Panel builders need a DIN rail socket for an 11-pin plug-in relay with three changeover contacts, so that a worn relay can be changed without disturbing the wiring. Load wires come from the duct on one side of the rail and control wires from the duct on the other, and they must not cross the relay. Sockets stand side by side. One person fits, wires and removes them with a 0.8 x 4 mm screwdriver.

The relay's blades are 2.6 x 0.5 x 6.4 mm, broad side across the socket, in three columns 6.6 mm apart. Two coil blades sit in the outer columns. The common, normally open and normally closed rows lie 6.35, 12.65 and 16.75 mm beyond them. A protection module with two such blades plugs in 11.75 mm on the other side of the coil row. A 5 A jumper, blades 6.4 mm apart, links the coil supplies of neighbours. The range's hold-down lever pivots on 2 mm pegs.

| Need | Target or limit |
|---|---|
| Volume | 300,000 a year |
| Factory cost, assembled | 2.50 euros at most |
| Width, length | 30 mm, 95 mm at most |
| Depth from panel, on the rail | 75 mm at most |
| Mass | 100 g at most |
| Rating | 250 V, 10 A per contact |
| Ambient; terminal temperature rise | -40 to 55 °C; 45 K at most |
| Distance between circuits | 3 mm at least |
| Touch; fire | IP20; V-0 for insulation holding live metal |
| Rail | IEC 60715 TH35, 7.5 mm deep, 1 mm lips |
| Or on a panel | two M3 screws, 23.5 mm apart across the socket |
| Wire | 0.25 to 2.5 mm², 6 mm ferrules |
| Tightening; screwdriver push | 0.8 N m; 80 N |
| Relay insertion | 80 N at most |
| Rail release | 30 N at most |

The designer's answer:

**Eleven wires in 30 mm**

Two ducts settle the first question. The nine contact terminals go at one end, the two coil terminals at the other, and the relay sits between them.

A clamp for 2.5 mm² wire with an M3 screw comes out 6 mm wide and needs a 6.2 mm chamber. Nine terminals in two rows mean five in one row: 5 x 6.2 + 4 x 0.8 mm of wall is 34.2 mm, over the limit before any outer wall. Three rows of three fit, one pole to a column, at 9 mm pitch in a 27 mm body. Two to a row would make a slimmer socket but need five rows.

For wires to enter from the end, the rows must be stepped. Each terminal reaches 17.7 mm down from its top, so the tiers rise by 18.5 mm, to 24, 42.5 and 61 mm. On the rail the foot stands about 4 mm off the panel, so a fourth tier would end near 84 mm, past the 75 mm limit. Each tier steps back 9 mm, one chamber with its wall and wire channel. The body ends at 79 mm, which leaves room for a release tab. The price of the steps is that wires from an upper tier pass over the screws below, so the fitter wires the lowest tier first.

**Getting nine currents past each other**

Side by side in one plane, nine bars 3 mm wide with 0.8 mm walls need 33.4 mm. I stack them in three layers instead, at 5.1, 8.7 and 12.3 mm. The commons start nearest the coil and run lowest, to the lowest tier. The normally closed bars start nearest the tiers and run highest, to the top tier. The bars nest this way, and no upstand or riser passes through another layer. A 1 mm insert plate parts each layer from the next and carries the posts under its own tier.

The bars are 1.21 x 3 mm tinned brass. At 10 A the longest, about 60 mm, has 6.2e-8 x 0.060 / 3.63e-6 = 1.0 milliohm and loses 0.1 W. Strength sets the thickness. The screw stands on a tongue at the bar's end, so the fitter's 80 N push bends that tongue. At the shoulder, 2.4 mm from the screw's axis, the stress is 80 x 2.4 / (3 x 1.21² / 6) = 262 MPa. Half-hard copper conducts better but gives way at about that figure; half-hard brass has margin. Behind the shoulder the strip widens to 5 mm to carry the moment round the bend.

**Clamping the wire**

The cheapest terminal is a screw tapped through the bar and pressing on the strands. It cuts fine wire, and 1.21 mm holds only 2.4 threads. A milled brass block solves both, but eleven of them have no place in a 2.50 euro socket. I fold a steel cage round the tongue. The screw's tip stands on the tongue and lifts the cage 0.5 mm a turn, which squeezes the wire from below. At 0.8 N m the force is 0.8 / (0.2 x 0.003) = 1,330 N, and it circles through screw, cage, wire and tongue, so no plastic carries it. I size the cage for 1 N m. Its lapped top is 2.47 mm thick, nearly five turns of thread, though the inner flap is open for nearly a quarter of the way round.

The wire mouth is 3.2 x 3 mm and the wire stops 6.7 mm in, enough for a 6 mm ferrule. Cage and screw are the same at all eleven places. The cage is stamped, folded, laser welded and case-hardened; the screw is cold headed with a rolled thread.

**Gripping the blades**

Leaves stamped from the bar itself would save a joint. In 1.21 mm strip, though, they are (1.21 / 0.38)³ = 32 times as stiff as in 0.38 mm. I make separate phosphor bronze receptacles and solder two tails to each bar end. Fifteen serve relay, module and jumper. I estimate 4.5 N per leaf, so eleven blades slide with about 11 x 2 x 4.5 x 0.3 = 30 N.

**Shell, floor and fire**

The outline holds about 69 cm³. Moulded solid at 1.4 g/cm³ it would weigh 96 g before any metal, so the body is a thin, ribbed hollow. Two half-shells split lengthwise would be easy to load, but the joint would run through the middle pole's blade slots, wire mouths and screw holes. I choose a hood open toward the panel and a base that shuts it.

Hood, base and inserts are injection moulded in V-0 polyamide 6 with 30 % glass, with 0.5 degrees of draft on the hollow. The hood needs four slides, for sides, tiers and coil end. Six catches hold the base, which saves screws and the time to drive them. The hood has open 3.5 mm grooves for the panel screws, and recessed sides with the lever's pegs.

**Holding the rail without rattle**

Two fixed hooks take the upper lip and a sliding latch takes the lower one. Spring arms moulded on the latch would save a part, but acetal held deflected for years at 55 °C relaxes. I use a steel coil spring: 0.45 mm wire, 2.4 mm outside, 16 active coils. Its rate is 79,000 x 0.45⁴ / (8 x 1.95³ x 16) = 3.4 N/mm. From 13.7 mm free to 12 mm fitted it gives 5.8 N, and after the 2.5 mm stroke 14 N.

The roots of the hooks slope at 45 degrees and the latch's nose has a chamfered root, so the spring wedges both lips against the base. Two bumps, 0.4 mm proud, bear on the upper lip and tilt the socket about 0.7 degrees, which I accept. The latch is moulded in acetal, which slides dry. It is not a V-0 material, but it holds no live metal.

**Putting it together**

Receptacles are soldered to the bars, then each cage is slipped over its tongue and its screw turned in. The hood lies upside down. In go the top tier's three sets and the upper insert, the middle tier's sets and the middle insert, then the lowest tier's and the coil sets. The latch, with its spring, slides into the base until two barbs click past a lug. The base is pressed home, and every socket is tested for continuity and insulation.

**Check against the brief**

- Width 27 mm: met. Length 82.5 mm, or 85 mm with the latch pulled: met. Depth about 66 mm on the rail, tilt included: met.
- Mass 82 g: met.
- 250 V, 10 A, and 5 A through the jumper: to be tested. The rating does not cover 400 V between poles.
- Temperature rise: a miss by my sum, still to be tested. I estimate 3 milliohms a path, so six loaded paths lose 1.8 W. With neighbours on both sides about 0.0054 m² stays free, less 0.0013 m² of deck under relay and module, and 1.8 / (10 x 0.0041) = 44 K. The relay's own heat comes on top and takes it past 45 K. The bars need a better conductor as strong as half-hard brass, and the sum must be redone with the relay's loss. The ambient range is part of the same test.
- Distance between circuits: I estimate 3.9 mm at the closest inside the socket, normally open to normally closed, and 3.6 mm between the relay's own blades; to be tested on mouldings.
- IP20: met; the holes over the screws are 4.2 mm. V-0: met with a polyamide grade listed V-0 at 0.8 mm.
- Rail: met for 1 mm lips; nose and hooks overlap them by 1.0 and 1.4 mm. The deep rail with 1.5 mm lips does not fit.
- Panel screws at 23.5 mm: met. Their heads stand 1 mm past the sides, so sockets on a panel need at least 2 mm between them.
- Wire and ferrules: met by size.
- Tightening at 0.8 N m: to be tested. I estimate that the cage gives way near 2,450 N.
- Push of 80 N: to be tested. The nine contact tongues bear it by calculation, but their risers lean on the housing's walls, and the coil bars need friction at heel and tongue. Before release the walls' share must be worked out and the coil bars given a firm stop in the housing.
- Insertion: 30 N sliding, plus the force to spread the leaves; to be tested.
- Release: 14 N of spring force at full stroke, plus friction; to be tested.
- Screwdriver, 0.8 x 4 mm: it passes the 4.2 mm screw holes, but the latch's slot is 4 mm wide, without play, and must be widened.
- Volume: every piece is moulded, stamped, headed or coiled, which suits 300,000 a year. The eleven different bars are the heavy tooling item.
- Cost: not costed, so 2.50 euros isn't shown; pieces, tooling and assembly have yet to be priced. Shared cages, screws and receptacles, folded steel in place of brass blocks, and the snapped base all serve it.

Two more weak spots remain. When a terminal is opened fully, the cage stops on a plastic post, good for an estimated 0.3 N m, and a fitter's 0.8 N m can break it. That stays open: the post, and the housing's thin cap that the screw's head then presses on, must be strengthened, or the cage given a metal stop on the screw itself. The catches under the tiers strain the stiff wall there by an estimated 1.4 %; I make them lower than the others and will test them.

design.py (build123d, millimetres) builds the pieces and their assembly, and ends with product, the parts list, where each made piece names the folder of its shop programs. Its other words: bodies: what moves as one, the first standing still; joins: how the copies of a body hold; joints: a tree, each at 0 in the pose drawn; stops: copies that meet at the end of a range; couples: gears, screws, belts and cables; springs: their two ends; order: each copy with the way it comes from, and how far; show: about six seconds of the product at work; stands: false if it is held, hung or bolted down; mounted: what a wall, door or bench holds; carries: the load of its use; yearly: how many are made in a year; spec: the ratings, loads, sizes and flows of such a product; tools: tool points with their payload.

FILE: design.py
"""11-pin relay socket for a 35 mm rail: three tiers of cage terminals, a blade deck and a sprung rail latch.

Pieces are drawn lying on the panel: x from the coil end, y across, z up from the panel.
"""
from math import radians, tan

from build123d import *


# Outline
LENGTH, WIDTH = 79, 27
SIDE = WIDTH / 2
DECK, TOWER = 29, 51
TIER_STEP, TIER_RISE = 9, 18.5
FACES = [LENGTH - tier * TIER_STEP for tier in range(3)]
TOPS = [24 + tier * TIER_RISE for tier in range(3)]
STEP, STEP_TOP = 2.5, 21.2
LIP_WIDTH, LIP_THICK = 16, 1.3
CHANNEL_PITCH, CHANNEL_WIDTH, CHANNEL_DEPTH, CHANNEL_ROUND = 9.3, 5.6, 1.1, 0.4
POLE_PITCH, COIL_CHANNEL = 9, 20
EDGE_ROUND = 0.2
DRAFT = 0.5
SLOPE = tan(radians(DRAFT))
TOWER_FOOT, TOWER_HEAD, TOP_FALL = 50.7, 51, 0.1  # draft of the tower's back and the tier tops
WALL, RIB, ROOF, CAP, PLAY = 1.2, 1, 2, 1.3, 0.1  # the roof is the deck's, the cap lies over the screws

# Sides
CROSS_HOLE, CROSS_IN, CROSS_DOWN = 1.5, 1.25, 2.55
RECESS_START, RECESS_FLOOR, RECESS_DEPTH, RECESS_CHAMFER = 23, 22, 2.5, 1
PEG, PEG_AT = 2, (27.4, 27)
CLIP_HOLE, CLIP_DEPTH, CLIP_AT = 1.3, 1.3, [(31.1, 26.8), (31.1, 23.8)]
DETENT_AT, DETENT_LENGTH, DETENT = (45.5, 25.8), 3.1, [(0, 0), (0, 1.6), (-0.6, 0.7), (-0.6, 0.3)]
WINDOW_LENGTH, WINDOW_HEIGHT = 4, 2.4
WINDOW_SILLS = [(9.3, 1.8), (49, 5.3), (69.6, 1.8)]
CATCH_PROUD, CATCH_LAND = [0.65, 0.65, 0.5], 1.1  # lower under the tiers, where the housing's wall is stiffest
CATCH_PLAY = 0.2  # to its window, so that every catch snaps in
FIXING_X, FIXING_PITCH, FIXING_HOLE, FIXING_HEAD, FIXING_SEAT, FOOT = 38, 23.5, 3.5, 5.7, 19, 5.3  # M3 panel screws
NOTCH_WIDTH, NOTCH_DEPTH, NOTCH_ROUND = 3.6, 2.5, 1

# Rail foot, to the sizes of IEC 60715 TH35
RAIL_RECESS, RAIL_FLOOR = 35.5, 3.5
RAIL_START = TOWER - RAIL_RECESS
# The latch spring draws the rail's lip up the 45 degree root of the hooks, which wedges it against the bumps
HOOK = [(0, 0.2), (0, 2.35), (-0.7, 1.65), (-1.7, 1.45), (-1.7, 0.7)]
HOOK_INNER, HOOK_WIDTH = 5.4, 5
BUMP_X, BUMP_PROUD, BUMP_RADIUS, BUMP_WIDTH = 48.1, 0.4, 2, 2

# Miniature relay, blades 2.6 x 0.5 x 6.4: the 14-blade pattern with three columns. Rows are common, normally open and normally closed
ROWS, COIL_ROW, BLADE_PITCH = [35.1, 41.4, 45.5], 28.75, 6.6
MODULE_ROW, JUMPER_Y, JUMPER_Z = 17, 3.2, 25.7
SLOT, SLOT_FLARE = (0.7, 2.9), 8

# Receptacles, with heights from the face that the blade enters
LEAF, LEAF_BEND, LEAF_WIDTH = 0.38, 1.6, 2.7
BOW_RADIUS, BOW_TOP, BOW_FOOT, TAIL_END = 2 * LEAF, -9.5, -12.3, -14.5  # the bow joins the leaves and takes their spring force
FLANK = BOW_RADIUS + LEAF / 2
LEAF_LINE = [(FLANK, TAIL_END), (FLANK, -9.2), (0.12, -4.3), (0.7, -3.3)]  # tail, root, waist, tip; spread by a blade, the tips stay clear of the cell
LEAF_PRELOAD = 1.2  # degrees that each leaf is bent further than it sits against the other
DIMPLE, DIMPLE_Z = (1.1, 1.5), (BOW_FOOT + TAIL_END) / 2  # on each tail: it grips the bar and sets the solder's gap
CELL = (2.5, 3)  # pocket round the leaves
CELL_LEDGE, CELL_LEAD_IN = 0.9, 1

# Current bars
BAR, BAR_BEND, BAR_WIDTH, RISER_WIDTH = 1.21, 1, 3, 5
BAR_KNEE = BAR_BEND + BAR / 2
FLOORS = [5.1, 8.7, 12.3]  # the three layers of bars lie on base, middle insert and upper insert
RISER_BACK, SHOULDER_BACK = 3.6, 2.4  # from the screw to the middle of the riser, and to where the tongue widens
JOG, JOG_STAGGER = 3.4, 1  # before the riser the outer bars cross from blade pitch to pole pitch, one edge after the other
FINGER, FINGER_GAP, COIL_HEEL, COIL_BRIDGE = 2.4, 1, 12.5, (20.7, 23.4)  # coil bars, for 5 A

# Cage terminals, M3
THREAD, LEAD, SHANK, POINT, HEAD, HEAD_HEIGHT, HEAD_ROUND = 3, 0.5, 7.1, 2.3, 5, 1.7, 0.2  # two turns are left when the cage is shut
DRIVE, DRIVE_DEPTH, ACCESS_HOLE = 0.9, 0.9, 4.2  # slot of ISO 1207, for a 0.8 x 4 screwdriver
MOUTH_WIDTH, MOUTH_FLARE = 3.2, 15
CAGE, CAGE_BEND, CAGE_WIDTH, CAGE_BACK, CAGE_FRONT = 1.21, 0.61, 6, 2.3, 2.6
CAGE_FLAT = CAGE_WIDTH - 2 * (CAGE + CAGE_BEND)
CAGE_SEAM, INNER_FLAP, OUTER_FLAP = 0.05, 1.1, 2.6
CAGE_OPEN, CAGE_TRAVEL, CAGE_HEADROOM = 3.1, 3, 0.15
APRON, APRON_ROOT = 3.1, CAGE_FRONT - CAGE - CAGE_BEND
TONGUE_DOWN, SCREW_IN = 11.5, 3.75  # from the top to the tongue's underside; from the channel's floor to the screw
POCKET_FRONT, POCKET_BACK, POCKET_WIDTH, GUIDE, GUIDE_DOWN = 2.65, 4.2, 6.2, 0.9, 14
PAD, PAD_DOWN, PAD_BACK, PAD_CORNER = 1.4, 4, 1, 2  # pads round the screw's head
SCREWS_X = [face - CHANNEL_DEPTH - SCREW_IN for face in FACES]
COIL_X = STEP + SCREW_IN

# Inside of the mouldings
# Roots of hidden ribs have no radius
CEILING, PLATE, END_WALL, BARRIER = 16.5, 1, 1, 0.8
RIM_TOP = FLOORS[1] - PLATE
LANE_STARTS, LANE_TOPS = [31.5, 38.5, 44.1], [RIM_TOP, FLOORS[2] - PLATE, CEILING - 2 * PLAY]  # of the ribs beside each layer of bars
BARRIERS = [(33.1, WIDTH), (37.1, 20), (43.45, 20)]  # x and width of the wall before each row of contacts
# Coring under the deck, and under its notch and side recesses: from x, to x, y, width
CORING = [(4.5, 20, 0, 1.2), (19.4, 21.8, 0, 24.4), (19.4, 26.3, 0, 19.4), (26, 32, 0, 7.8), (31.1, 32.5, 0, 16.5), (47.9, 50.4, 0, 19.4)]
NOTCH_CORING, SIDE_CORING = (37.7, 39.1, 0, 15), [(21, 26.3, 0, 24.4), (47.9, 50.4, 0, 24.4)]
for side in (-1, 1):
    CORING += [(11.5, 14.6, side * 8.8, 6.8), (14, 21.8, side * 11.3, 1.8)]
    SIDE_CORING += [(26, 32.5, side * 11.3, 1.8), (41.9, 48, side * 10.8, 2.8)]

# Rail latch
LATCH_WIDTH, LATCH_TAB, LATCH_CORNER, LATCH_STROKE = 13, 3.5, 1.5, 2.5
LATCH_TOP = RAIL_FLOOR - 1.5 * PLAY
NOSE = [(15.6, 0), (17.4, 1.9), (17.4, 2.25), (16.6, 2.3), (16, 2.9), (16, LATCH_TOP)]
RUNNER_SPAN, RUNNER_FOOT, RUNNER_END = 16, 1.7, 15.7
RUNNER_START, EAR, EAR_LEAD_IN = 4, 1.2, 0.4
LATCH_CORING = [(1.5, 14.5, side * 4.25, 1.6) for side in (-1, 1)]
PRY_X, PRY_SLOT = -1, (1.1, 4)
LUG_END, LUG_WIDTH, LUG_FOOT = 3.1, 4.4, 1.65
BARB = [(-0.4, 1.4), (1.1, 1.4), (1.1, 2.1), (0.7, 2.1)]  # clicks past the lug and keeps the sprung latch in the loose base
SPRING_OUTER, SPRING_WIRE, SPRING_FITTED, SPRING_FREE, SPRING_COILS, SPRING_Z = 2.4, 0.45, 12, 13.7, 16, 2.1

# Circuits: pole 1 is nearest; each has its terminal's place, under the tongue on the screw's axis, and its receptacles
POLES = (-1, 0, 1)
TERMINALS, BLADES, JUMPERS = {}, [], {}
for tier, function in enumerate((1, 4, 2)):
    for side in POLES:
        mark = f"{side + 2}{function}"
        TERMINALS[mark] = Pos(SCREWS_X[tier], side * POLE_PITCH, TOPS[tier] - TONGUE_DOWN)
        BLADES.append((mark, Pos(ROWS[tier], side * BLADE_PITCH, DECK) * Rot(Z=180 if side > 0 else 0)))  # bows away from the panel screws
for mark, side in (("A1", -1), ("A2", 1)):
    outward = Rot(Z=0 if side > 0 else 180)
    TERMINALS[mark] = Pos(COIL_X, side * POLE_PITCH, DECK - TONGUE_DOWN) * Rot(Z=180)
    BLADES += [(mark, Pos(row, side * BLADE_PITCH, DECK) * outward) for row in (COIL_ROW, MODULE_ROW)]
    JUMPERS[mark] = Pos(STEP, side * JUMPER_Y, JUMPER_Z) * Rot(Y=-90) * outward
RECEPTACLES = BLADES + list(JUMPERS.items())


def frustum(size, height, taper):
    """A block that stands on z = 0 and narrows to this size."""
    spread = 2 * height * tan(radians(taper))
    with BuildPart() as block:
        with BuildSketch():
            Rectangle(size[0] + spread, size[1] + spread)
        extrude(amount=height, taper=taper)
    return block.part


def drafted(x0, x1, y, width, tip, root=0):
    """A rib, post or core that has these sizes at the height of its tip and widens toward its root."""
    return Location(((x0 + x1) / 2, y, root), (0 if tip > root else 180, 0, 0)) * frustum((x1 - x0, width), abs(tip - root), DRAFT)


def folded(line, thickness, radius, width, plane=Plane.XZ):
    """Strip bent along a centre line, with one inside radius."""
    with BuildPart() as strip:
        with BuildLine(plane):
            path = FilletPolyline(line, radius=radius + thickness / 2)
        with BuildSketch(Plane(path @ 0, x_dir=plane.z_dir, z_dir=path % 0)):
            Rectangle(width, thickness)
        sweep()
    return strip.part


def inner_width(z):
    return 2 * POLE_PITCH + POCKET_WIDTH + 2 * (TOPS[2] - CAP - z) * SLOPE


def inner_end(z):
    return SCREWS_X[0] + POCKET_FRONT + (TOPS[0] - CAP - z) * SLOPE


def housing_body():
    """The stepped outside with its wire channels and jumper lip."""
    stairs = [(FACES[0], 0), (FACES[0], TOPS[0] - TOP_FALL), (FACES[1], TOPS[0]), (FACES[1], TOPS[1] - TOP_FALL),
              (FACES[2], TOPS[1]), (FACES[2], TOPS[2]), (TOWER_HEAD, TOPS[2])]
    with BuildPart() as body:
        with BuildSketch(Plane.XZ):
            Polygon((0, 0), *stairs, (TOWER_FOOT, DECK), (STEP, DECK), (STEP, STEP_TOP), (0, STEP_TOP), align=None)
            with Locations((RAIL_START, 0)):
                Rectangle(RAIL_RECESS, RAIL_FLOOR, align=Align.MIN, mode=Mode.SUBTRACT)
        extrude(amount=SIDE, both=True)
        with Locations([(face, side * CHANNEL_PITCH, top - TIER_RISE / 2) for face, top in zip(FACES, TOPS) for side in POLES]):
            Box(2 * CHANNEL_DEPTH, CHANNEL_WIDTH, TIER_RISE, mode=Mode.SUBTRACT)
        with Locations([(0, side * CHANNEL_PITCH, DECK - COIL_CHANNEL / 2) for side in (-1, 1)]):
            Box(2 * STEP, CHANNEL_WIDTH, COIL_CHANNEL, mode=Mode.SUBTRACT)
        upright = body.edges().filter_by(Axis.Z).filter_by_position(Axis.Y, 1 - SIDE, SIDE - 1)
        fillet([edge for edge in upright if round(edge.center().X, 2) in (0, *FACES)], CHANNEL_ROUND)
        flanks = body.faces().sort_by(Axis.Y)
        fillet(flanks[0].edges() + flanks[-1].edges(), EDGE_ROUND)
        with Locations((STEP / 2, 0, DECK - LIP_THICK / 2)):
            Box(STEP, LIP_WIDTH, LIP_THICK)
    return body.part


def fixing_columns(across, tip, root):
    """Round-backed columns about the two panel screws."""
    with BuildPart() as columns:
        with BuildSketch(Plane((FIXING_X, 0, root), x_dir=(1, 0, 0), z_dir=(0, 0, tip - root))):
            with Locations((0, SIDE), (0, -SIDE)):
                SlotCenterToCenter(WIDTH - FIXING_PITCH, across + 2 * abs(root - tip) * SLOPE, rotation=90)
        extrude(amount=abs(root - tip), taper=DRAFT)
    return columns.part


def receptacle_cell():
    """Pocket that centres a receptacle under its slot, with a lead-in, and a ledge that holds its bow down"""
    bow, ledge, mouth = BOW_RADIUS + LEAF, BOW_TOP + 2 * PLAY, CEILING - DECK
    with BuildPart() as cell:
        add(drafted(-CELL[0] / 2, CELL[0] / 2, bow / 2, CELL[1] + bow, -ROOF, mouth))
        add(drafted(-CELL[0], CELL[0], CELL[1] / 2 + bow, 2 * CELL_LEDGE, ledge, -ROOF), mode=Mode.SUBTRACT)
        add(Pos(0, bow / 2, mouth) * frustum((CELL[0], CELL[1] + bow), CELL_LEAD_IN, MOUTH_FLARE))
    return cell.part


def chamber_walls(tier):
    """Walls between one tier's terminals, with strips that keep the cages from turning, and pads behind the cross holes"""
    x, top = SCREWS_X[tier], TOPS[tier]
    back, front, cap = x - POCKET_BACK - RIB, x + POCKET_FRONT + 1.5 * RIB, top - CAP
    with BuildPart() as walls:
        for side in (-1, 1):
            add(drafted(back, front, side * POLE_PITCH / 2, BARRIER, FLOORS[tier] + RIB, cap))
            add(drafted(x + PAD_CORNER, front, side * (POLE_PITCH + PAD_CORNER + PAD / 2), PAD, top - PAD_DOWN, cap))
            for strip in ((back, x - CAGE_BACK + GUIDE), (x + CAGE_FRONT - GUIDE, front)):
                add(drafted(*strip, side * POLE_PITCH / 2, POLE_PITCH - POCKET_WIDTH - 2 * PLAY, top - GUIDE_DOWN, cap))
    return walls.part


def housing_room():
    """The hollow, open toward the panel"""
    roof, front, head = DECK - ROOF, COIL_X - POCKET_FRONT, HEAD / 2 + 2 * PLAY
    bow = BOW_RADIUS + LEAF
    with BuildPart() as room:
        # a shaft for each tier and each coil terminal
        add([drafted(x - POCKET_BACK, x + POCKET_FRONT, 0, 2 * POLE_PITCH + POCKET_WIDTH, top - CAP) for x, top in zip(SCREWS_X, TOPS)]
            + [drafted(front, COIL_X + POCKET_BACK, side * POLE_PITCH, POCKET_WIDTH, DECK - CAP, CEILING) for side in (-1, 1)])
        # room for base and inserts
        add([drafted(END_WALL, inner_end(RIM_TOP), 0, inner_width(RIM_TOP), RIM_TOP),
             drafted(front - (DECK - CAP - CEILING) * SLOPE, SCREWS_X[1] - POCKET_BACK, 0, inner_width(CEILING), CEILING),
             drafted(WALL, front, 0, 2 * CHANNEL_PITCH - CHANNEL_WIDTH - 2 * WALL, STEP_TOP - WALL)])
        # pockets for the receptacles, and coring
        with Locations([place for _, place in BLADES]):
            add(receptacle_cell())
        for side in (-1, 1):
            add([drafted(STEP + ROOF, MODULE_ROW, side * JUMPER_Y, CELL[1], roof, CEILING),
                 drafted(STEP - BOW_TOP - 5 * PLAY, COIL_BRIDGE[0], side * (JUMPER_Y + bow / 2), CELL[1] + bow, roof, CEILING)])
        add([drafted(*core, roof, CEILING) for core in CORING] + [drafted(*NOTCH_CORING, DECK - NOTCH_DEPTH - RIB / 2, CEILING)]
            + [drafted(*core, RECESS_FLOOR - WALL, CEILING) for core in SIDE_CORING])
        # insulating walls: across, before each row; lengthwise, stepping down between the ribs of each layer
        ends = [*LANE_STARTS[1:], SCREWS_X[2] - POCKET_BACK - 3 * PLAY]
        add([drafted(x - BARRIER / 2, x + BARRIER / 2, 0, width, top + 2 * PLAY, roof) for (x, width), top in zip(BARRIERS, [RIM_TOP, *LANE_TOPS])]
            + [drafted(LANE_STARTS[0], end - 3 * PLAY, side * BLADE_PITCH / 2, BARRIER + 2 * (floor - FLOORS[0]) * SLOPE, floor + RIB, roof)
               for end, floor in zip(ends, FLOORS) for side in (-1, 1)], mode=Mode.SUBTRACT)
        add([*[chamber_walls(tier) for tier in range(3)], fixing_columns(FOOT, 0, CEILING)], mode=Mode.SUBTRACT)
        # at each terminal a rib holds the bar down and two pads centre the screw's head
        with Locations(*TERMINALS.values()):
            add([drafted(-POCKET_BACK - RIB / 2, -head, 0, WALL, BAR + PLAY, TONGUE_DOWN - CAP),
                 *[drafted(-PAD_BACK, POCKET_FRONT + RIB / 2, side * (head + PAD / 2), PAD, TONGUE_DOWN - PAD_DOWN, TONGUE_DOWN - CAP)
                   for side in (-1, 1)]], mode=Mode.SUBTRACT)
            with Locations((0, 0, TONGUE_DOWN - CAP / 2)):
                Cylinder(ACCESS_HOLE / 2, CAP)
    return room.part


def housing_side():
    """What is sunk into the near side: lever recess, screw groove, snap windows and cross holes."""
    flank, floor = Plane.XZ.offset(SIDE), Plane.XZ.offset(SIDE - RECESS_DEPTH)
    with BuildPart() as sunk:
        with BuildSketch(floor):
            Polygon((RECESS_START, RECESS_FLOOR), (TOWER_FOOT, RECESS_FLOOR), (TOWER_FOOT, DECK), (RECESS_START - RECESS_CHAMFER, DECK),
                    (RECESS_START, DECK - RECESS_CHAMFER), align=None)
            with Locations(PEG_AT):
                Circle(PEG / 2, mode=Mode.SUBTRACT)
        extrude(amount=RECESS_DEPTH)
        with BuildSketch(Plane.YZ.offset(DETENT_AT[0])):
            with Locations((RECESS_DEPTH - SIDE, DETENT_AT[1])):
                Polygon(DETENT, align=None)
        extrude(amount=DETENT_LENGTH / 2, both=True, mode=Mode.SUBTRACT)
        with BuildSketch(floor):
            with Locations(CLIP_AT):
                Circle(CLIP_HOLE / 2)
        extrude(amount=-CLIP_DEPTH)
        for across, z in ((FIXING_HOLE, 0), (FIXING_HEAD, FIXING_SEAT)):
            with BuildSketch(Plane.XY.offset(z)):
                with Locations((FIXING_X, -SIDE)):
                    SlotCenterToCenter(WIDTH - FIXING_PITCH, across, rotation=90)
            extrude(amount=DECK - z)
        with BuildSketch(flank):
            with Locations(WINDOW_SILLS):
                Rectangle(WINDOW_LENGTH, WINDOW_HEIGHT, align=(Align.CENTER, Align.MIN))
            with Locations((CROSS_IN, STEP_TOP - CROSS_DOWN), *[(face - CROSS_IN, top - CROSS_DOWN) for face, top in zip(FACES, TOPS)]):
                Circle(CROSS_HOLE / 2)
        extrude(amount=CHANNEL_PITCH + CHANNEL_WIDTH / 2 - SIDE)
    return sunk.part


def make_housing():
    with BuildPart() as housing:
        add(fixing_columns(FOOT, 0, CEILING))
        Box(2 * LENGTH, WIDTH - EDGE_ROUND, 2 * DECK, mode=Mode.INTERSECT)
        add(housing_body())
        add(housing_room(), mode=Mode.SUBTRACT)
        Box(2 * STEP, LATCH_WIDTH + 4 * PLAY, 2 * (RAIL_FLOOR + PLAY), mode=Mode.SUBTRACT)  # the latch's tab passes here
        sunk = housing_side()
        add(sunk, mode=Mode.SUBTRACT)
        mirror(sunk, Plane.XZ, mode=Mode.SUBTRACT)
        with BuildSketch(Plane.XZ) as notch:
            Polygon((FIXING_X + NOTCH_WIDTH / 2, DECK), (FIXING_X - NOTCH_WIDTH / 2, DECK), (FIXING_X, DECK - NOTCH_DEPTH), align=None)
            fillet(notch.vertices().sort_by(Axis.Y)[0], NOTCH_ROUND)
        extrude(amount=SIDE, both=True, mode=Mode.SUBTRACT)
        # wire mouths, blade slots and jumper slots, all with a lead-in
        with Locations([place * Location((SCREW_IN, 0, -CAGE_TRAVEL / 2), (0, -90, 0)) for place in TERMINALS.values()]):
            add(frustum((CAGE_TRAVEL, MOUTH_WIDTH), WALL, MOUTH_FLARE), mode=Mode.SUBTRACT)
        with Locations([place * Rot(X=180) for _, place in RECEPTACLES]):
            add(frustum(SLOT, ROOF, SLOT_FLARE), mode=Mode.SUBTRACT)
    return housing.part


def cage_post(place, floor):
    """Cross-shaped post that an open cage stops on, behind its apron"""
    top, foot = -CAGE_OPEN - CAGE, floor - place.position.Z
    with BuildPart() as post:
        add([drafted(PLAY - CAGE_BACK, APRON_ROOT - PLAY, 0, RIB, top, foot), drafted(-RIB, 0, 0, BAR_WIDTH, top, foot)])
    return place * post.part


def tier_supports(tier):
    """The posts under one tier's cages, and ribs that give each bar a lane and carry the next layer"""
    floor, top, end = FLOORS[tier], LANE_TOPS[tier], SCREWS_X[tier] - POCKET_BACK - RIB - 3 * PLAY
    beside = (BAR_WIDTH + RIB) / 2 + 1.5 * PLAY
    with BuildPart() as supports:
        add([cage_post(place, floor) for place in list(TERMINALS.values())[3 * tier:3 * tier + 3]])
        for side in (-1, 1):
            add([drafted(LANE_STARTS[tier] + 2 * PLAY, end, side * y, RIB, top, floor) for y in (beside, BLADE_PITCH - beside)])
            if tier:
                add(drafted(LANE_STARTS[2] + 2 * PLAY, end, side * (POLE_PITCH + beside + PLAY), RIB, top, floor))
    return supports.part


def make_insert(tier):
    """Parts one layer of bars from the next and carries its terminals"""
    start, end = LANE_STARTS[tier], SCREWS_X[tier] + POCKET_FRONT + 1.5 * PLAY
    with BuildPart() as insert:
        with Locations(((start + end) / 2, 0, FLOORS[tier] - PLATE / 2)):
            Box(end - start, 2 * POLE_PITCH + POCKET_WIDTH + 3 * PLAY, PLATE)
        add(fixing_columns(FOOT + 4 * PLAY, 0, CEILING), mode=Mode.SUBTRACT)
        add(tier_supports(tier))
    return insert.part


def latch_grooves():
    """Grooves for the latch's runners, open at both ends"""
    with BuildPart() as grooves:
        with Locations(Location((0, 0, (RUNNER_FOOT + LATCH_TOP) / 2), (0, 90, 0))):
            add(frustum((LATCH_TOP - RUNNER_FOOT + 3 * PLAY, RUNNER_SPAN + 3 * PLAY), RAIL_START, DRAFT))
        Box(LENGTH, LATCH_WIDTH - 2 * WALL, RIM_TOP, mode=Mode.SUBTRACT)
    return grooves.part


def make_base():
    """A tray that shuts the housing, hangs on the rail and guides the latch."""
    start, end, width = END_WALL + PLAY, inner_end(RIM_TOP) - 2 * PLAY, inner_width(RIM_TOP) - 2 * PLAY
    with BuildPart() as base:
        add(drafted(start, end, 0, width, RIM_TOP))
        add([drafted(start + WALL, LENGTH, 0, width - 2 * WALL, FLOORS[0], RIM_TOP),
             drafted(RAIL_START, TOWER, 0, WIDTH, RAIL_FLOOR),
             fixing_columns(FOOT + 4 * PLAY, 0, CEILING)], mode=Mode.SUBTRACT)
        # latch guide with the spring's lug
        add(drafted(0, RAIL_START, 0, LATCH_WIDTH + 3 * PLAY, RAIL_FLOOR), mode=Mode.SUBTRACT)
        add(latch_grooves(), mode=Mode.SUBTRACT)
        add(drafted(start + PLAY, LUG_END, 0, LUG_WIDTH, LUG_FOOT, RAIL_FLOOR))
        # coring under both ends
        bay = (width - WALL) / 3
        for side in POLES:
            add(drafted(TOWER + 1.5, end - WALL, side * bay, bay - WALL, RAIL_FLOOR), mode=Mode.SUBTRACT)
        for side in (-1, 1):
            add(drafted(start + WALL, RAIL_START - WALL, side * (width / 2 - 1.5 * WALL), WALL, RAIL_FLOOR), mode=Mode.SUBTRACT)
        add(tier_supports(0))
        # each coil set has a post under its cage and walls under its bar; a taller wall parts the two
        for mark, side in (("A1", -1), ("A2", 1)):
            add([cage_post(TERMINALS[mark], FLOORS[0]),
                 drafted(COIL_X + RIB / 2, COIL_HEEL, side * POLE_PITCH, WALL, FLOORS[2], FLOORS[0]),
                 drafted(MODULE_ROW, COIL_ROW, side * BLADE_PITCH, RIB, FLOORS[2], FLOORS[0])])
        add([drafted(COIL_BRIDGE[0] - RIB / 2, COIL_BRIDGE[0] + RIB / 2, 0, 2 * BLADE_PITCH, FLOORS[2], FLOORS[0]),
             drafted(MODULE_ROW - RIB, COIL_BRIDGE[1] + 2 * RIB, 0, RIB, LANE_TOPS[2], FLOORS[0])])
        with BuildPart() as near:  # bump, rail hook and three catches
            with Locations((BUMP_X, (BUMP_WIDTH - width) / 2, RAIL_FLOOR - BUMP_PROUD + BUMP_RADIUS)):
                Cylinder(BUMP_RADIUS, BUMP_WIDTH, rotation=(90, 0, 0))
            split(bisect_by=Plane.XY.offset(RAIL_FLOOR), keep=Keep.BOTTOM)
            with BuildSketch(Plane.XZ.offset(HOOK_INNER)):
                Polygon([(TOWER + PLAY + x, z) for x, z in HOOK], align=None)
            extrude(amount=HOOK_WIDTH)
            for (x, sill), proud in zip(WINDOW_SILLS, CATCH_PROUD):
                with BuildSketch(Plane.YZ.offset(x)):
                    with Locations((-width / 2, sill)):
                        Polygon((0, CATCH_PLAY), (0, WINDOW_HEIGHT - PLAY), (-proud, CATCH_LAND), (-proud, CATCH_PLAY), align=None)
                extrude(amount=WINDOW_LENGTH / 2 - CATCH_PLAY, both=True)
        mirror(near.part, Plane.XZ)
    return base.part


def make_latch():
    """Slider with a ramped nose for the rail's lip and a tab for a screwdriver."""
    flank, edge = LATCH_WIDTH / 2, RUNNER_SPAN / 2
    with BuildPart() as latch:
        with BuildSketch(Plane.XZ):
            Polygon((-LATCH_TAB, 0), *NOSE, (-LATCH_TAB, LATCH_TOP), align=None)
        extrude(amount=SIDE, both=True)
        with BuildSketch() as plan:
            with Locations((-LATCH_TAB, 0)):
                Rectangle(WIDTH, LATCH_WIDTH, align=(Align.MIN, Align.CENTER))
            chamfer(plan.vertices().group_by(Axis.X)[0], LATCH_CORNER)
        extrude(amount=LATCH_TOP, mode=Mode.INTERSECT)
        # runners, and ears that stop on the outside of the housing's end wall
        with BuildSketch(Plane.XY.offset(RUNNER_FOOT)):
            Polygon((RUNNER_START, flank), (RUNNER_END, flank), (RUNNER_END, edge), (RUNNER_START, edge), align=None)
            Polygon((LATCH_CORNER - LATCH_TAB, flank), (0, flank), (0, edge), (-EAR, edge), align=None)
            mirror(about=Plane.XZ)
        extrude(amount=LATCH_TOP - RUNNER_FOOT, dir=(0, 0, 1))
        chamfer(latch.edges().filter_by(Axis.Y).filter_by_position(Axis.X, -PLAY, PLAY).group_by(Axis.Z)[-1], EAR_LEAD_IN)
        # groove for the base's lug, ending at the stop shoulder; barbs; pocket that takes the free spring; coring; screwdriver slot
        add(drafted(-LATCH_TAB - 1, LUG_END + LATCH_STROKE, 0, LUG_WIDTH + 4 * PLAY, LUG_FOOT - 2 * PLAY, LATCH_TOP), mode=Mode.SUBTRACT)
        with BuildSketch(Plane.XZ):
            Polygon(BARB, align=None)
        extrude(amount=LUG_WIDTH, both=True)
        add(drafted(PRY_X, LUG_END + SPRING_FITTED, 0, SPRING_OUTER + 3 * PLAY, SPRING_Z - SPRING_OUTER / 2 - PLAY, LATCH_TOP), mode=Mode.SUBTRACT)
        add([drafted(*core, WALL, LATCH_TOP) for core in LATCH_CORING], mode=Mode.SUBTRACT)
        with Locations((PRY_X, 0)):
            Box(*PRY_SLOT, 2 * LATCH_TOP, mode=Mode.SUBTRACT)
    return latch.part


def terminal_line(x, top, floor, way):
    """Centre line of a bar's riser and tongue, for a terminal at x that faces this way."""
    riser, tongue = x - way * RISER_BACK, top - TONGUE_DOWN + BAR / 2
    return [(riser, floor + BAR / 2), (riser, tongue), (x + way * CAGE_FRONT, tongue)]


def contact_line(tier):
    """Centre line of a tier's bars: upstand for the receptacle, run, riser, tongue."""
    return [(ROWS[tier], DECK + BOW_FOOT), (ROWS[tier], FLOORS[tier] + BAR / 2), *terminal_line(SCREWS_X[tier], TOPS[tier], FLOORS[tier], 1)]


def jog(tier):
    end = SCREWS_X[tier] - RISER_BACK - BAR_KNEE
    return end - JOG, end


def contact_plan(tier, side, start, end):
    """A bar from above: it jogs from its blade's column to its terminal's."""
    first, last = jog(tier)
    columns = (BLADE_PITCH, BLADE_PITCH, POLE_PITCH, POLE_PITCH)
    early, late = (start, first, last - JOG_STAGGER, end), (start, first + JOG_STAGGER, last, end)
    near, far = (early, late) if side < 0 else (late, early)
    return [(x, side * y - BAR_WIDTH / 2) for x, y in zip(near, columns)] + [(x, side * y + BAR_WIDTH / 2) for x, y in zip(far, columns)][::-1]


def riser_plan(side, foot, neck, shoulder):
    """The riser widens toward the bend that bears the screwdriver's push."""
    stations = ((foot, BAR_WIDTH), (neck, RISER_WIDTH), (shoulder, RISER_WIDTH))
    return [(at, side * POLE_PITCH + edge * width / 2) for edge in (-1, 1) for at, width in stations[::-edge]]


def make_contact_bar(tier, side):
    """The tongue bears a screwdriver's push of 100 N without a set"""
    with BuildPart() as bar:
        with BuildSketch():
            Polygon(contact_plan(tier, side, 0, LENGTH), align=None)
        extrude(amount=TOPS[tier])
        with BuildSketch(Plane.ZY.offset(SHOULDER_BACK - SCREWS_X[tier])):
            Polygon(riser_plan(side, FLOORS[tier] + BAR + BAR_BEND, TOPS[tier] - TONGUE_DOWN - BAR_BEND, TOPS[tier]), align=None)
        extrude(amount=POCKET_BACK / 2)
        add(folded(contact_line(tier), BAR, BAR_BEND, WIDTH), mode=Mode.INTERSECT)
    return bar.part


# Centre lines of a coil bar's three arms: from the terminal, from module to coil, and from the jumper
COIL_RUN = FLOORS[2] + BAR / 2
FEED_LINE = [*reversed(terminal_line(COIL_X, DECK, FLOORS[2], -1)), (COIL_BRIDGE[1], COIL_RUN)]
COIL_LINE = [(MODULE_ROW, DECK + BOW_FOOT), (MODULE_ROW, COIL_RUN), (COIL_ROW, COIL_RUN), (COIL_ROW, DECK + BOW_FOOT)]
JUMPER_RISER = STEP - TAIL_END + BAR_KNEE
JUMPER_LINE = [(STEP - BOW_FOOT, JUMPER_Z), (JUMPER_RISER, JUMPER_Z), (JUMPER_RISER, COIL_RUN), (COIL_BRIDGE[1], COIL_RUN)]


def feed_plan(side, tip, shoulder):
    """A coil bar's outer arm from above: tongue, riser, run, and the bridge to the other two."""
    inner, outer = POLE_PITCH - RISER_WIDTH / 2, POLE_PITCH + RISER_WIDTH / 2
    near, far, slot = POLE_PITCH - BAR_WIDTH / 2, POLE_PITCH + BAR_WIDTH / 2, BLADE_PITCH + FINGER / 2 + FINGER_GAP
    corners = [(tip, near), (shoulder, near), (shoulder, inner), (COIL_HEEL, inner), (COIL_HEEL, slot), (COIL_BRIDGE[0], slot),
               (COIL_BRIDGE[0], JUMPER_Y), (COIL_BRIDGE[1], JUMPER_Y), (COIL_BRIDGE[1], outer), (shoulder, outer), (shoulder, far), (tip, far)]
    return [(x, side * y) for x, y in corners][::side]


def make_coil_bar(side):
    with BuildPart() as bar:
        with BuildSketch():
            Polygon(feed_plan(side, 0, COIL_X + SHOULDER_BACK), align=None)
        extrude(amount=DECK)
        add(folded(FEED_LINE, BAR, BAR_BEND, WIDTH), mode=Mode.INTERSECT)
        for line, y in ((COIL_LINE, BLADE_PITCH), (JUMPER_LINE, JUMPER_Y)):
            add(folded(line, BAR, BAR_BEND, FINGER, Plane.XZ.offset(-side * y)))
    return bar.part


def make_receptacle():
    """Two preloaded leaves press on a blade with over 4 N each; their tails straddle the bar's end"""
    rise = BOW_RADIUS - BAR / 2
    with BuildPart() as receptacle:
        add(folded(LEAF_LINE, LEAF, LEAF_BEND, LEAF_WIDTH))
        for x, mode in ((BOW_RADIUS, Mode.ADD), (BOW_RADIUS + LEAF, Mode.SUBTRACT)):
            add(Location((x, 0, DIMPLE_Z), (0, -90, 0)) * frustum(DIMPLE, rise, 45), mode=mode)
        mirror(about=Plane.YZ)
        with BuildSketch(Plane.XZ.offset(-LEAF_WIDTH / 2)):
            with Locations((BOW_RADIUS, BOW_FOOT)):
                Rectangle(LEAF, BOW_TOP - BOW_FOOT, align=Align.MIN)
        revolve(axis=Axis((0, LEAF_WIDTH / 2, 0), (0, 0, 1)), revolution_arc=180)
    return receptacle.part


def cage_line():
    """Centre line of the open cage, about the tongue's underside: inner flap, wall, floor, wall, outer flap."""
    wall, floor, flap = (CAGE_WIDTH - CAGE) / 2, -CAGE_OPEN - CAGE / 2, BAR + CAGE_HEADROOM + CAGE / 2
    lid = flap + CAGE + CAGE_SEAM
    return [(INNER_FLAP, flap), (-wall, flap), (-wall, floor), (wall, floor), (wall, lid), (-OUTER_FLAP, lid)]


def apron_line():
    """Centre line of the floor and the apron, which shuts the wire mouth under a risen cage."""
    floor, face = -CAGE_OPEN - CAGE / 2, CAGE_FRONT - CAGE / 2
    return [(0, floor), (face, floor), (face, -CAGE_OPEN - APRON)]


def make_cage():
    """Folded ring for 1 N m: its lapped top is laser welded shut and tapped M3, the inner flap as an open fork; case-hardened"""
    with BuildPart() as cage:
        add(folded(cage_line(), CAGE, CAGE_BEND, CAGE_BACK + CAGE_FRONT, Plane.YZ.offset((CAGE_FRONT - CAGE_BACK) / 2)))
        with Locations((APRON_ROOT, 0, CAGE_BEND - CAGE_OPEN)):  # relief for the apron's bend
            Box(CAGE_FRONT, WIDTH, CAGE_OPEN, align=(Align.MIN, Align.CENTER, Align.MAX), mode=Mode.SUBTRACT)
        add(folded(apron_line(), CAGE, CAGE_BEND, CAGE_FLAT))
        Cylinder(THREAD / 2, SHANK, align=(Align.CENTER, Align.CENTER, Align.MIN), mode=Mode.SUBTRACT)
    return cage.part


def make_screw():
    """Slotted, with a flat point; it keeps its height within 0.2 between the tongue and the cap"""
    with BuildPart() as screw:
        with BuildSketch(Plane.XZ) as half:
            Polygon((0, 0), (POINT / 2, 0), (THREAD / 2, (THREAD - POINT) / 2), (THREAD / 2, SHANK),
                    (HEAD / 2, SHANK), (HEAD / 2, SHANK + HEAD_HEIGHT), (0, SHANK + HEAD_HEIGHT), align=None)
            fillet(half.vertices().filter_by(lambda corner: corner.X > 0 and corner.Y > SHANK / 2), HEAD_ROUND)
        revolve(axis=Axis.Z)
        with Locations((0, 0, SHANK + HEAD_HEIGHT)):
            Box(HEAD + 1, DRIVE, 2 * DRIVE_DEPTH, mode=Mode.SUBTRACT)
    return screw.part


def make_spring():
    with BuildPart() as spring:
        with BuildSketch():
            Circle(SPRING_OUTER / 2)
            Circle(SPRING_OUTER / 2 - SPRING_WIRE, mode=Mode.SUBTRACT)
        extrude(amount=SPRING_FITTED)
    return spring.part


HUNG = Location((0, 0, LATCH_TAB), (0, -90, 0))  # on an upright panel, tiers uppermost
FRONT, BACK, UP, DOWN = [-1, 0, 0], [1, 0, 0], [0, 0, 1], [0, 0, -1]


def hung(place):
    return list((HUNG * place).position)


if __name__ == "__main__":
    receptacle, cage, screw = make_receptacle(), make_cage(), make_screw()
    assembly = Compound(children=[
        HUNG * make_housing(),  # Housing-1
        HUNG * make_base(),  # Base-1
        HUNG * make_insert(1),  # Middle insert-1
        HUNG * make_insert(2),  # Upper insert-1
        HUNG * make_latch(),  # Rail latch-1
        HUNG * Location((LUG_END, 0, SPRING_Z), (0, 90, 0)) * make_spring(),  # Latch spring-1
        HUNG * make_contact_bar(0, -1),  # Current bar 11-1
        HUNG * make_contact_bar(0, 0),  # Current bar 21-1
        HUNG * make_contact_bar(0, 1),  # Current bar 31-1
        HUNG * make_contact_bar(1, -1),  # Current bar 14-1
        HUNG * make_contact_bar(1, 0),  # Current bar 24-1
        HUNG * make_contact_bar(1, 1),  # Current bar 34-1
        HUNG * make_contact_bar(2, -1),  # Current bar 12-1
        HUNG * make_contact_bar(2, 0),  # Current bar 22-1
        HUNG * make_contact_bar(2, 1),  # Current bar 32-1
        HUNG * make_coil_bar(-1),  # Current bar A1-1
        HUNG * make_coil_bar(1),  # Current bar A2-1
        *[HUNG * place * receptacle for _, place in RECEPTACLES],  # Receptacle
        *[HUNG * place * cage for place in TERMINALS.values()],  # Clamp cage
        *[HUNG * place * Pos(Z=BAR) * screw for place in TERMINALS.values()],  # Terminal screw
    ])

NUMBERED = list(enumerate(TERMINALS, 1))
POSTS = ["Base-1", "Middle insert-1", "Upper insert-1", "Base-1"]  # under the three tiers and the coil terminals


def terminal_set(n, mark):
    """Bar, receptacles, cage and screw, put together aside."""
    soldered = [{"put": [f"Receptacle-{k}"], "from": DOWN if place is JUMPERS.get(mark) else FRONT, "travel": 12}
              for k, (owner, place) in enumerate(RECEPTACLES, 1) if owner == mark]
    return {"group": f"set {mark}", "steps": [
        {"put": [f"Current bar {mark}-1"]}, *soldered,
        {"put": [f"Clamp cage-{n}"], "from": DOWN if mark in JUMPERS else UP, "travel": 8},
        {"put": [f"Terminal screw-{n}"], "from": FRONT, "travel": 8}]}  # it is screwed in, not pushed


def loaded(*copies):
    """Steps that go into the upturned housing."""
    return [{"put": [copy], "from": BACK, "travel": 62} for copy in copies]


MOULDED = {"material": "PA6-GF30 V0", "finish": "black plastic"}
product = {
    "name": "11-pin DIN rail relay socket",
    "yearly": 300000,
    "pieces": {
        "Housing": {"folder": "housing", **MOULDED},
        "Base": {"folder": "base", **MOULDED},
        "Middle insert": {"folder": "middle_insert", **MOULDED},
        "Upper insert": {"folder": "upper_insert", **MOULDED},
        "Rail latch": {"folder": "rail_latch", "material": "acetal (POM)", "finish": "#a51c1f plastic"},
        "Latch spring": {"folder": "latch_spring", "material": "spring steel", "finish": "steel"},
        **{f"Current bar {mark}": {"folder": f"bar_{mark.lower()}", "material": "brass C260", "finish": "tin"} for mark in TERMINALS},
        "Receptacle": {"folder": "receptacle", "material": "phosphor bronze", "finish": "tin"},
        "Clamp cage": {"folder": "clamp_cage", "material": "steel DC01", "finish": "zinc steel", "threads": [
            {"male": False, "d": THREAD, "pitch": LEAD, "from": [0, 0, BAR + CAGE_HEADROOM], "to": [0, 0, cage_line()[-1][1] + CAGE / 2]}]},
        "Terminal screw": {"folder": "terminal_screw", "material": "bolt steel 23MnB4", "finish": "zinc steel", "threads": [
            {"male": True, "d": THREAD, "pitch": LEAD, "from": [0, 0, 0], "to": [0, 0, SHANK - LEAD]}]},
    },
    "bodies": {"socket": ["Housing-1", "Base-1"], "latch": ["Rail latch-1"],
               **{f"screw {mark}": [f"Terminal screw-{n}"] for n, mark in NUMBERED},
               **{f"cage {mark}": [f"Clamp cage-{n}"] for n, mark in NUMBERED}},
    "joins": [["Base-1", "Housing-1", "snap"], ["Rail latch-1", "Base-1", "snap"],
              *[[f"Receptacle-{k}", f"Current bar {mark}-1", "solder"] for k, (mark, _) in enumerate(RECEPTACLES, 1)]],  # two tinned laps, soft soldered between hot jaws, which leaves the spring hard
    "joints": [
        {"name": "latch", "type": "slide", "on": "socket", "moves": "latch", "at": hung(Pos(RUNNER_START, 0, SPRING_Z)), "axis": DOWN, "range": [0, LATCH_STROKE]},
        *[{"name": f"screw {mark}", "type": "hinge", "on": "socket", "moves": f"screw {mark}", "at": hung(place * Pos(Z=BAR + SHANK)),
           "axis": BACK, "range": [0, 360 * CAGE_TRAVEL / LEAD]} for mark, place in TERMINALS.items()],
        *[{"name": f"cage {mark}", "type": "slide", "on": "socket", "moves": f"cage {mark}", "at": hung(place),
           "axis": FRONT, "range": [0, CAGE_TRAVEL]} for mark, place in TERMINALS.items()]],
    "couples": [{"follows": f"cage {mark}", "drive": f"screw {mark}", "ratio": LEAD / 360,
                 "between": [f"Clamp cage-{n}", f"Terminal screw-{n}"]} for n, mark in NUMBERED],  # thread friction keeps the setting
    "stops": [{"joint": "latch", "at": 0, "between": ["Rail latch-1", "Housing-1"]},
              {"joint": "latch", "at": LATCH_STROKE, "between": ["Rail latch-1", "Base-1"]},
              *[{"joint": f"cage {mark}", "at": 0, "between": [f"Clamp cage-{n}", POSTS[(n - 1) // 3]]} for n, mark in NUMBERED],
              *[{"joint": f"cage {mark}", "at": CAGE_TRAVEL, "between": [f"Clamp cage-{n}", f"Current bar {mark}-1"]} for n, mark in NUMBERED]],
    "springs": [{"copy": "Latch spring-1", "from": ["socket", hung(Pos(LUG_END, 0, SPRING_Z))],
                 "to": ["latch", hung(Pos(LUG_END + SPRING_FITTED, 0, SPRING_Z))]}],
    "order": [
        *[terminal_set(n, mark) for n, mark in NUMBERED],
        {"put": ["Housing-1"]},
        *loaded("@set 12", "@set 22", "@set 32", "Upper insert-1"),
        *loaded("@set 14", "@set 24", "@set 34", "Middle insert-1"),
        *loaded("@set 11", "@set 21", "@set 31", "@set A1", "@set A2"),
        {"group": "sprung latch", "steps": [{"put": ["Rail latch-1"]}, {"put": ["Latch spring-1"], "from": FRONT, "travel": 5}]},
        {"group": "foot", "steps": [{"put": ["Base-1"]}, {"put": ["@sprung latch"], "path": [[0, 0, 20], [6, 0, 0]]}]},
        *loaded("@foot")],
    "show": [{"move": {"latch": LATCH_STROKE}, "seconds": 1}, {"move": {"latch": 0}, "seconds": 0.4},
             {"move": {f"screw {mark}": 360 * CAGE_TRAVEL / LEAD for mark in TERMINALS}, "seconds": 2.5},
             {"move": {f"screw {mark}": 0 for mark in TERMINALS}, "seconds": 2}],
    "carries": [{"on": ["Housing-1"], "newtons": 80, "way": BACK}],  # the relay is pushed home
    "stands": False,
    "mounted": ["Base-1"],
    # the socket has no fuse: the fault current is that behind the panel's 10 A fuse
    "spec": {"size": [TOPS[2], WIDTH, LENGTH + LATCH_TAB], "volts": 250, "amps": 10, "hz": 50, "ka": 1, "watts_lost": 1.8, "ip": 20, "grams": 82,
             "work": [{"drive": "screw 11", "by": "hand", "out": "cage 11", "travel": CAGE_TRAVEL}],
             "loads": [{"joint": "screw 11", "newton_metres": 1}, {"on": "Clamp cage-8", "newtons": 50, "way": UP}, {"joint": "latch", "newtons": 30}],
             "mates": [["Base-1", "DIN foot"], ["Housing-1", "flat-blade relay deck, 3 poles"], ["Housing-1", "holes 23.5"]],  # the holes are open grooves
             "swap": {"pull": FRONT, "grip": "Housing-1", "release": "latch", "live": False, "tools": True}},
}
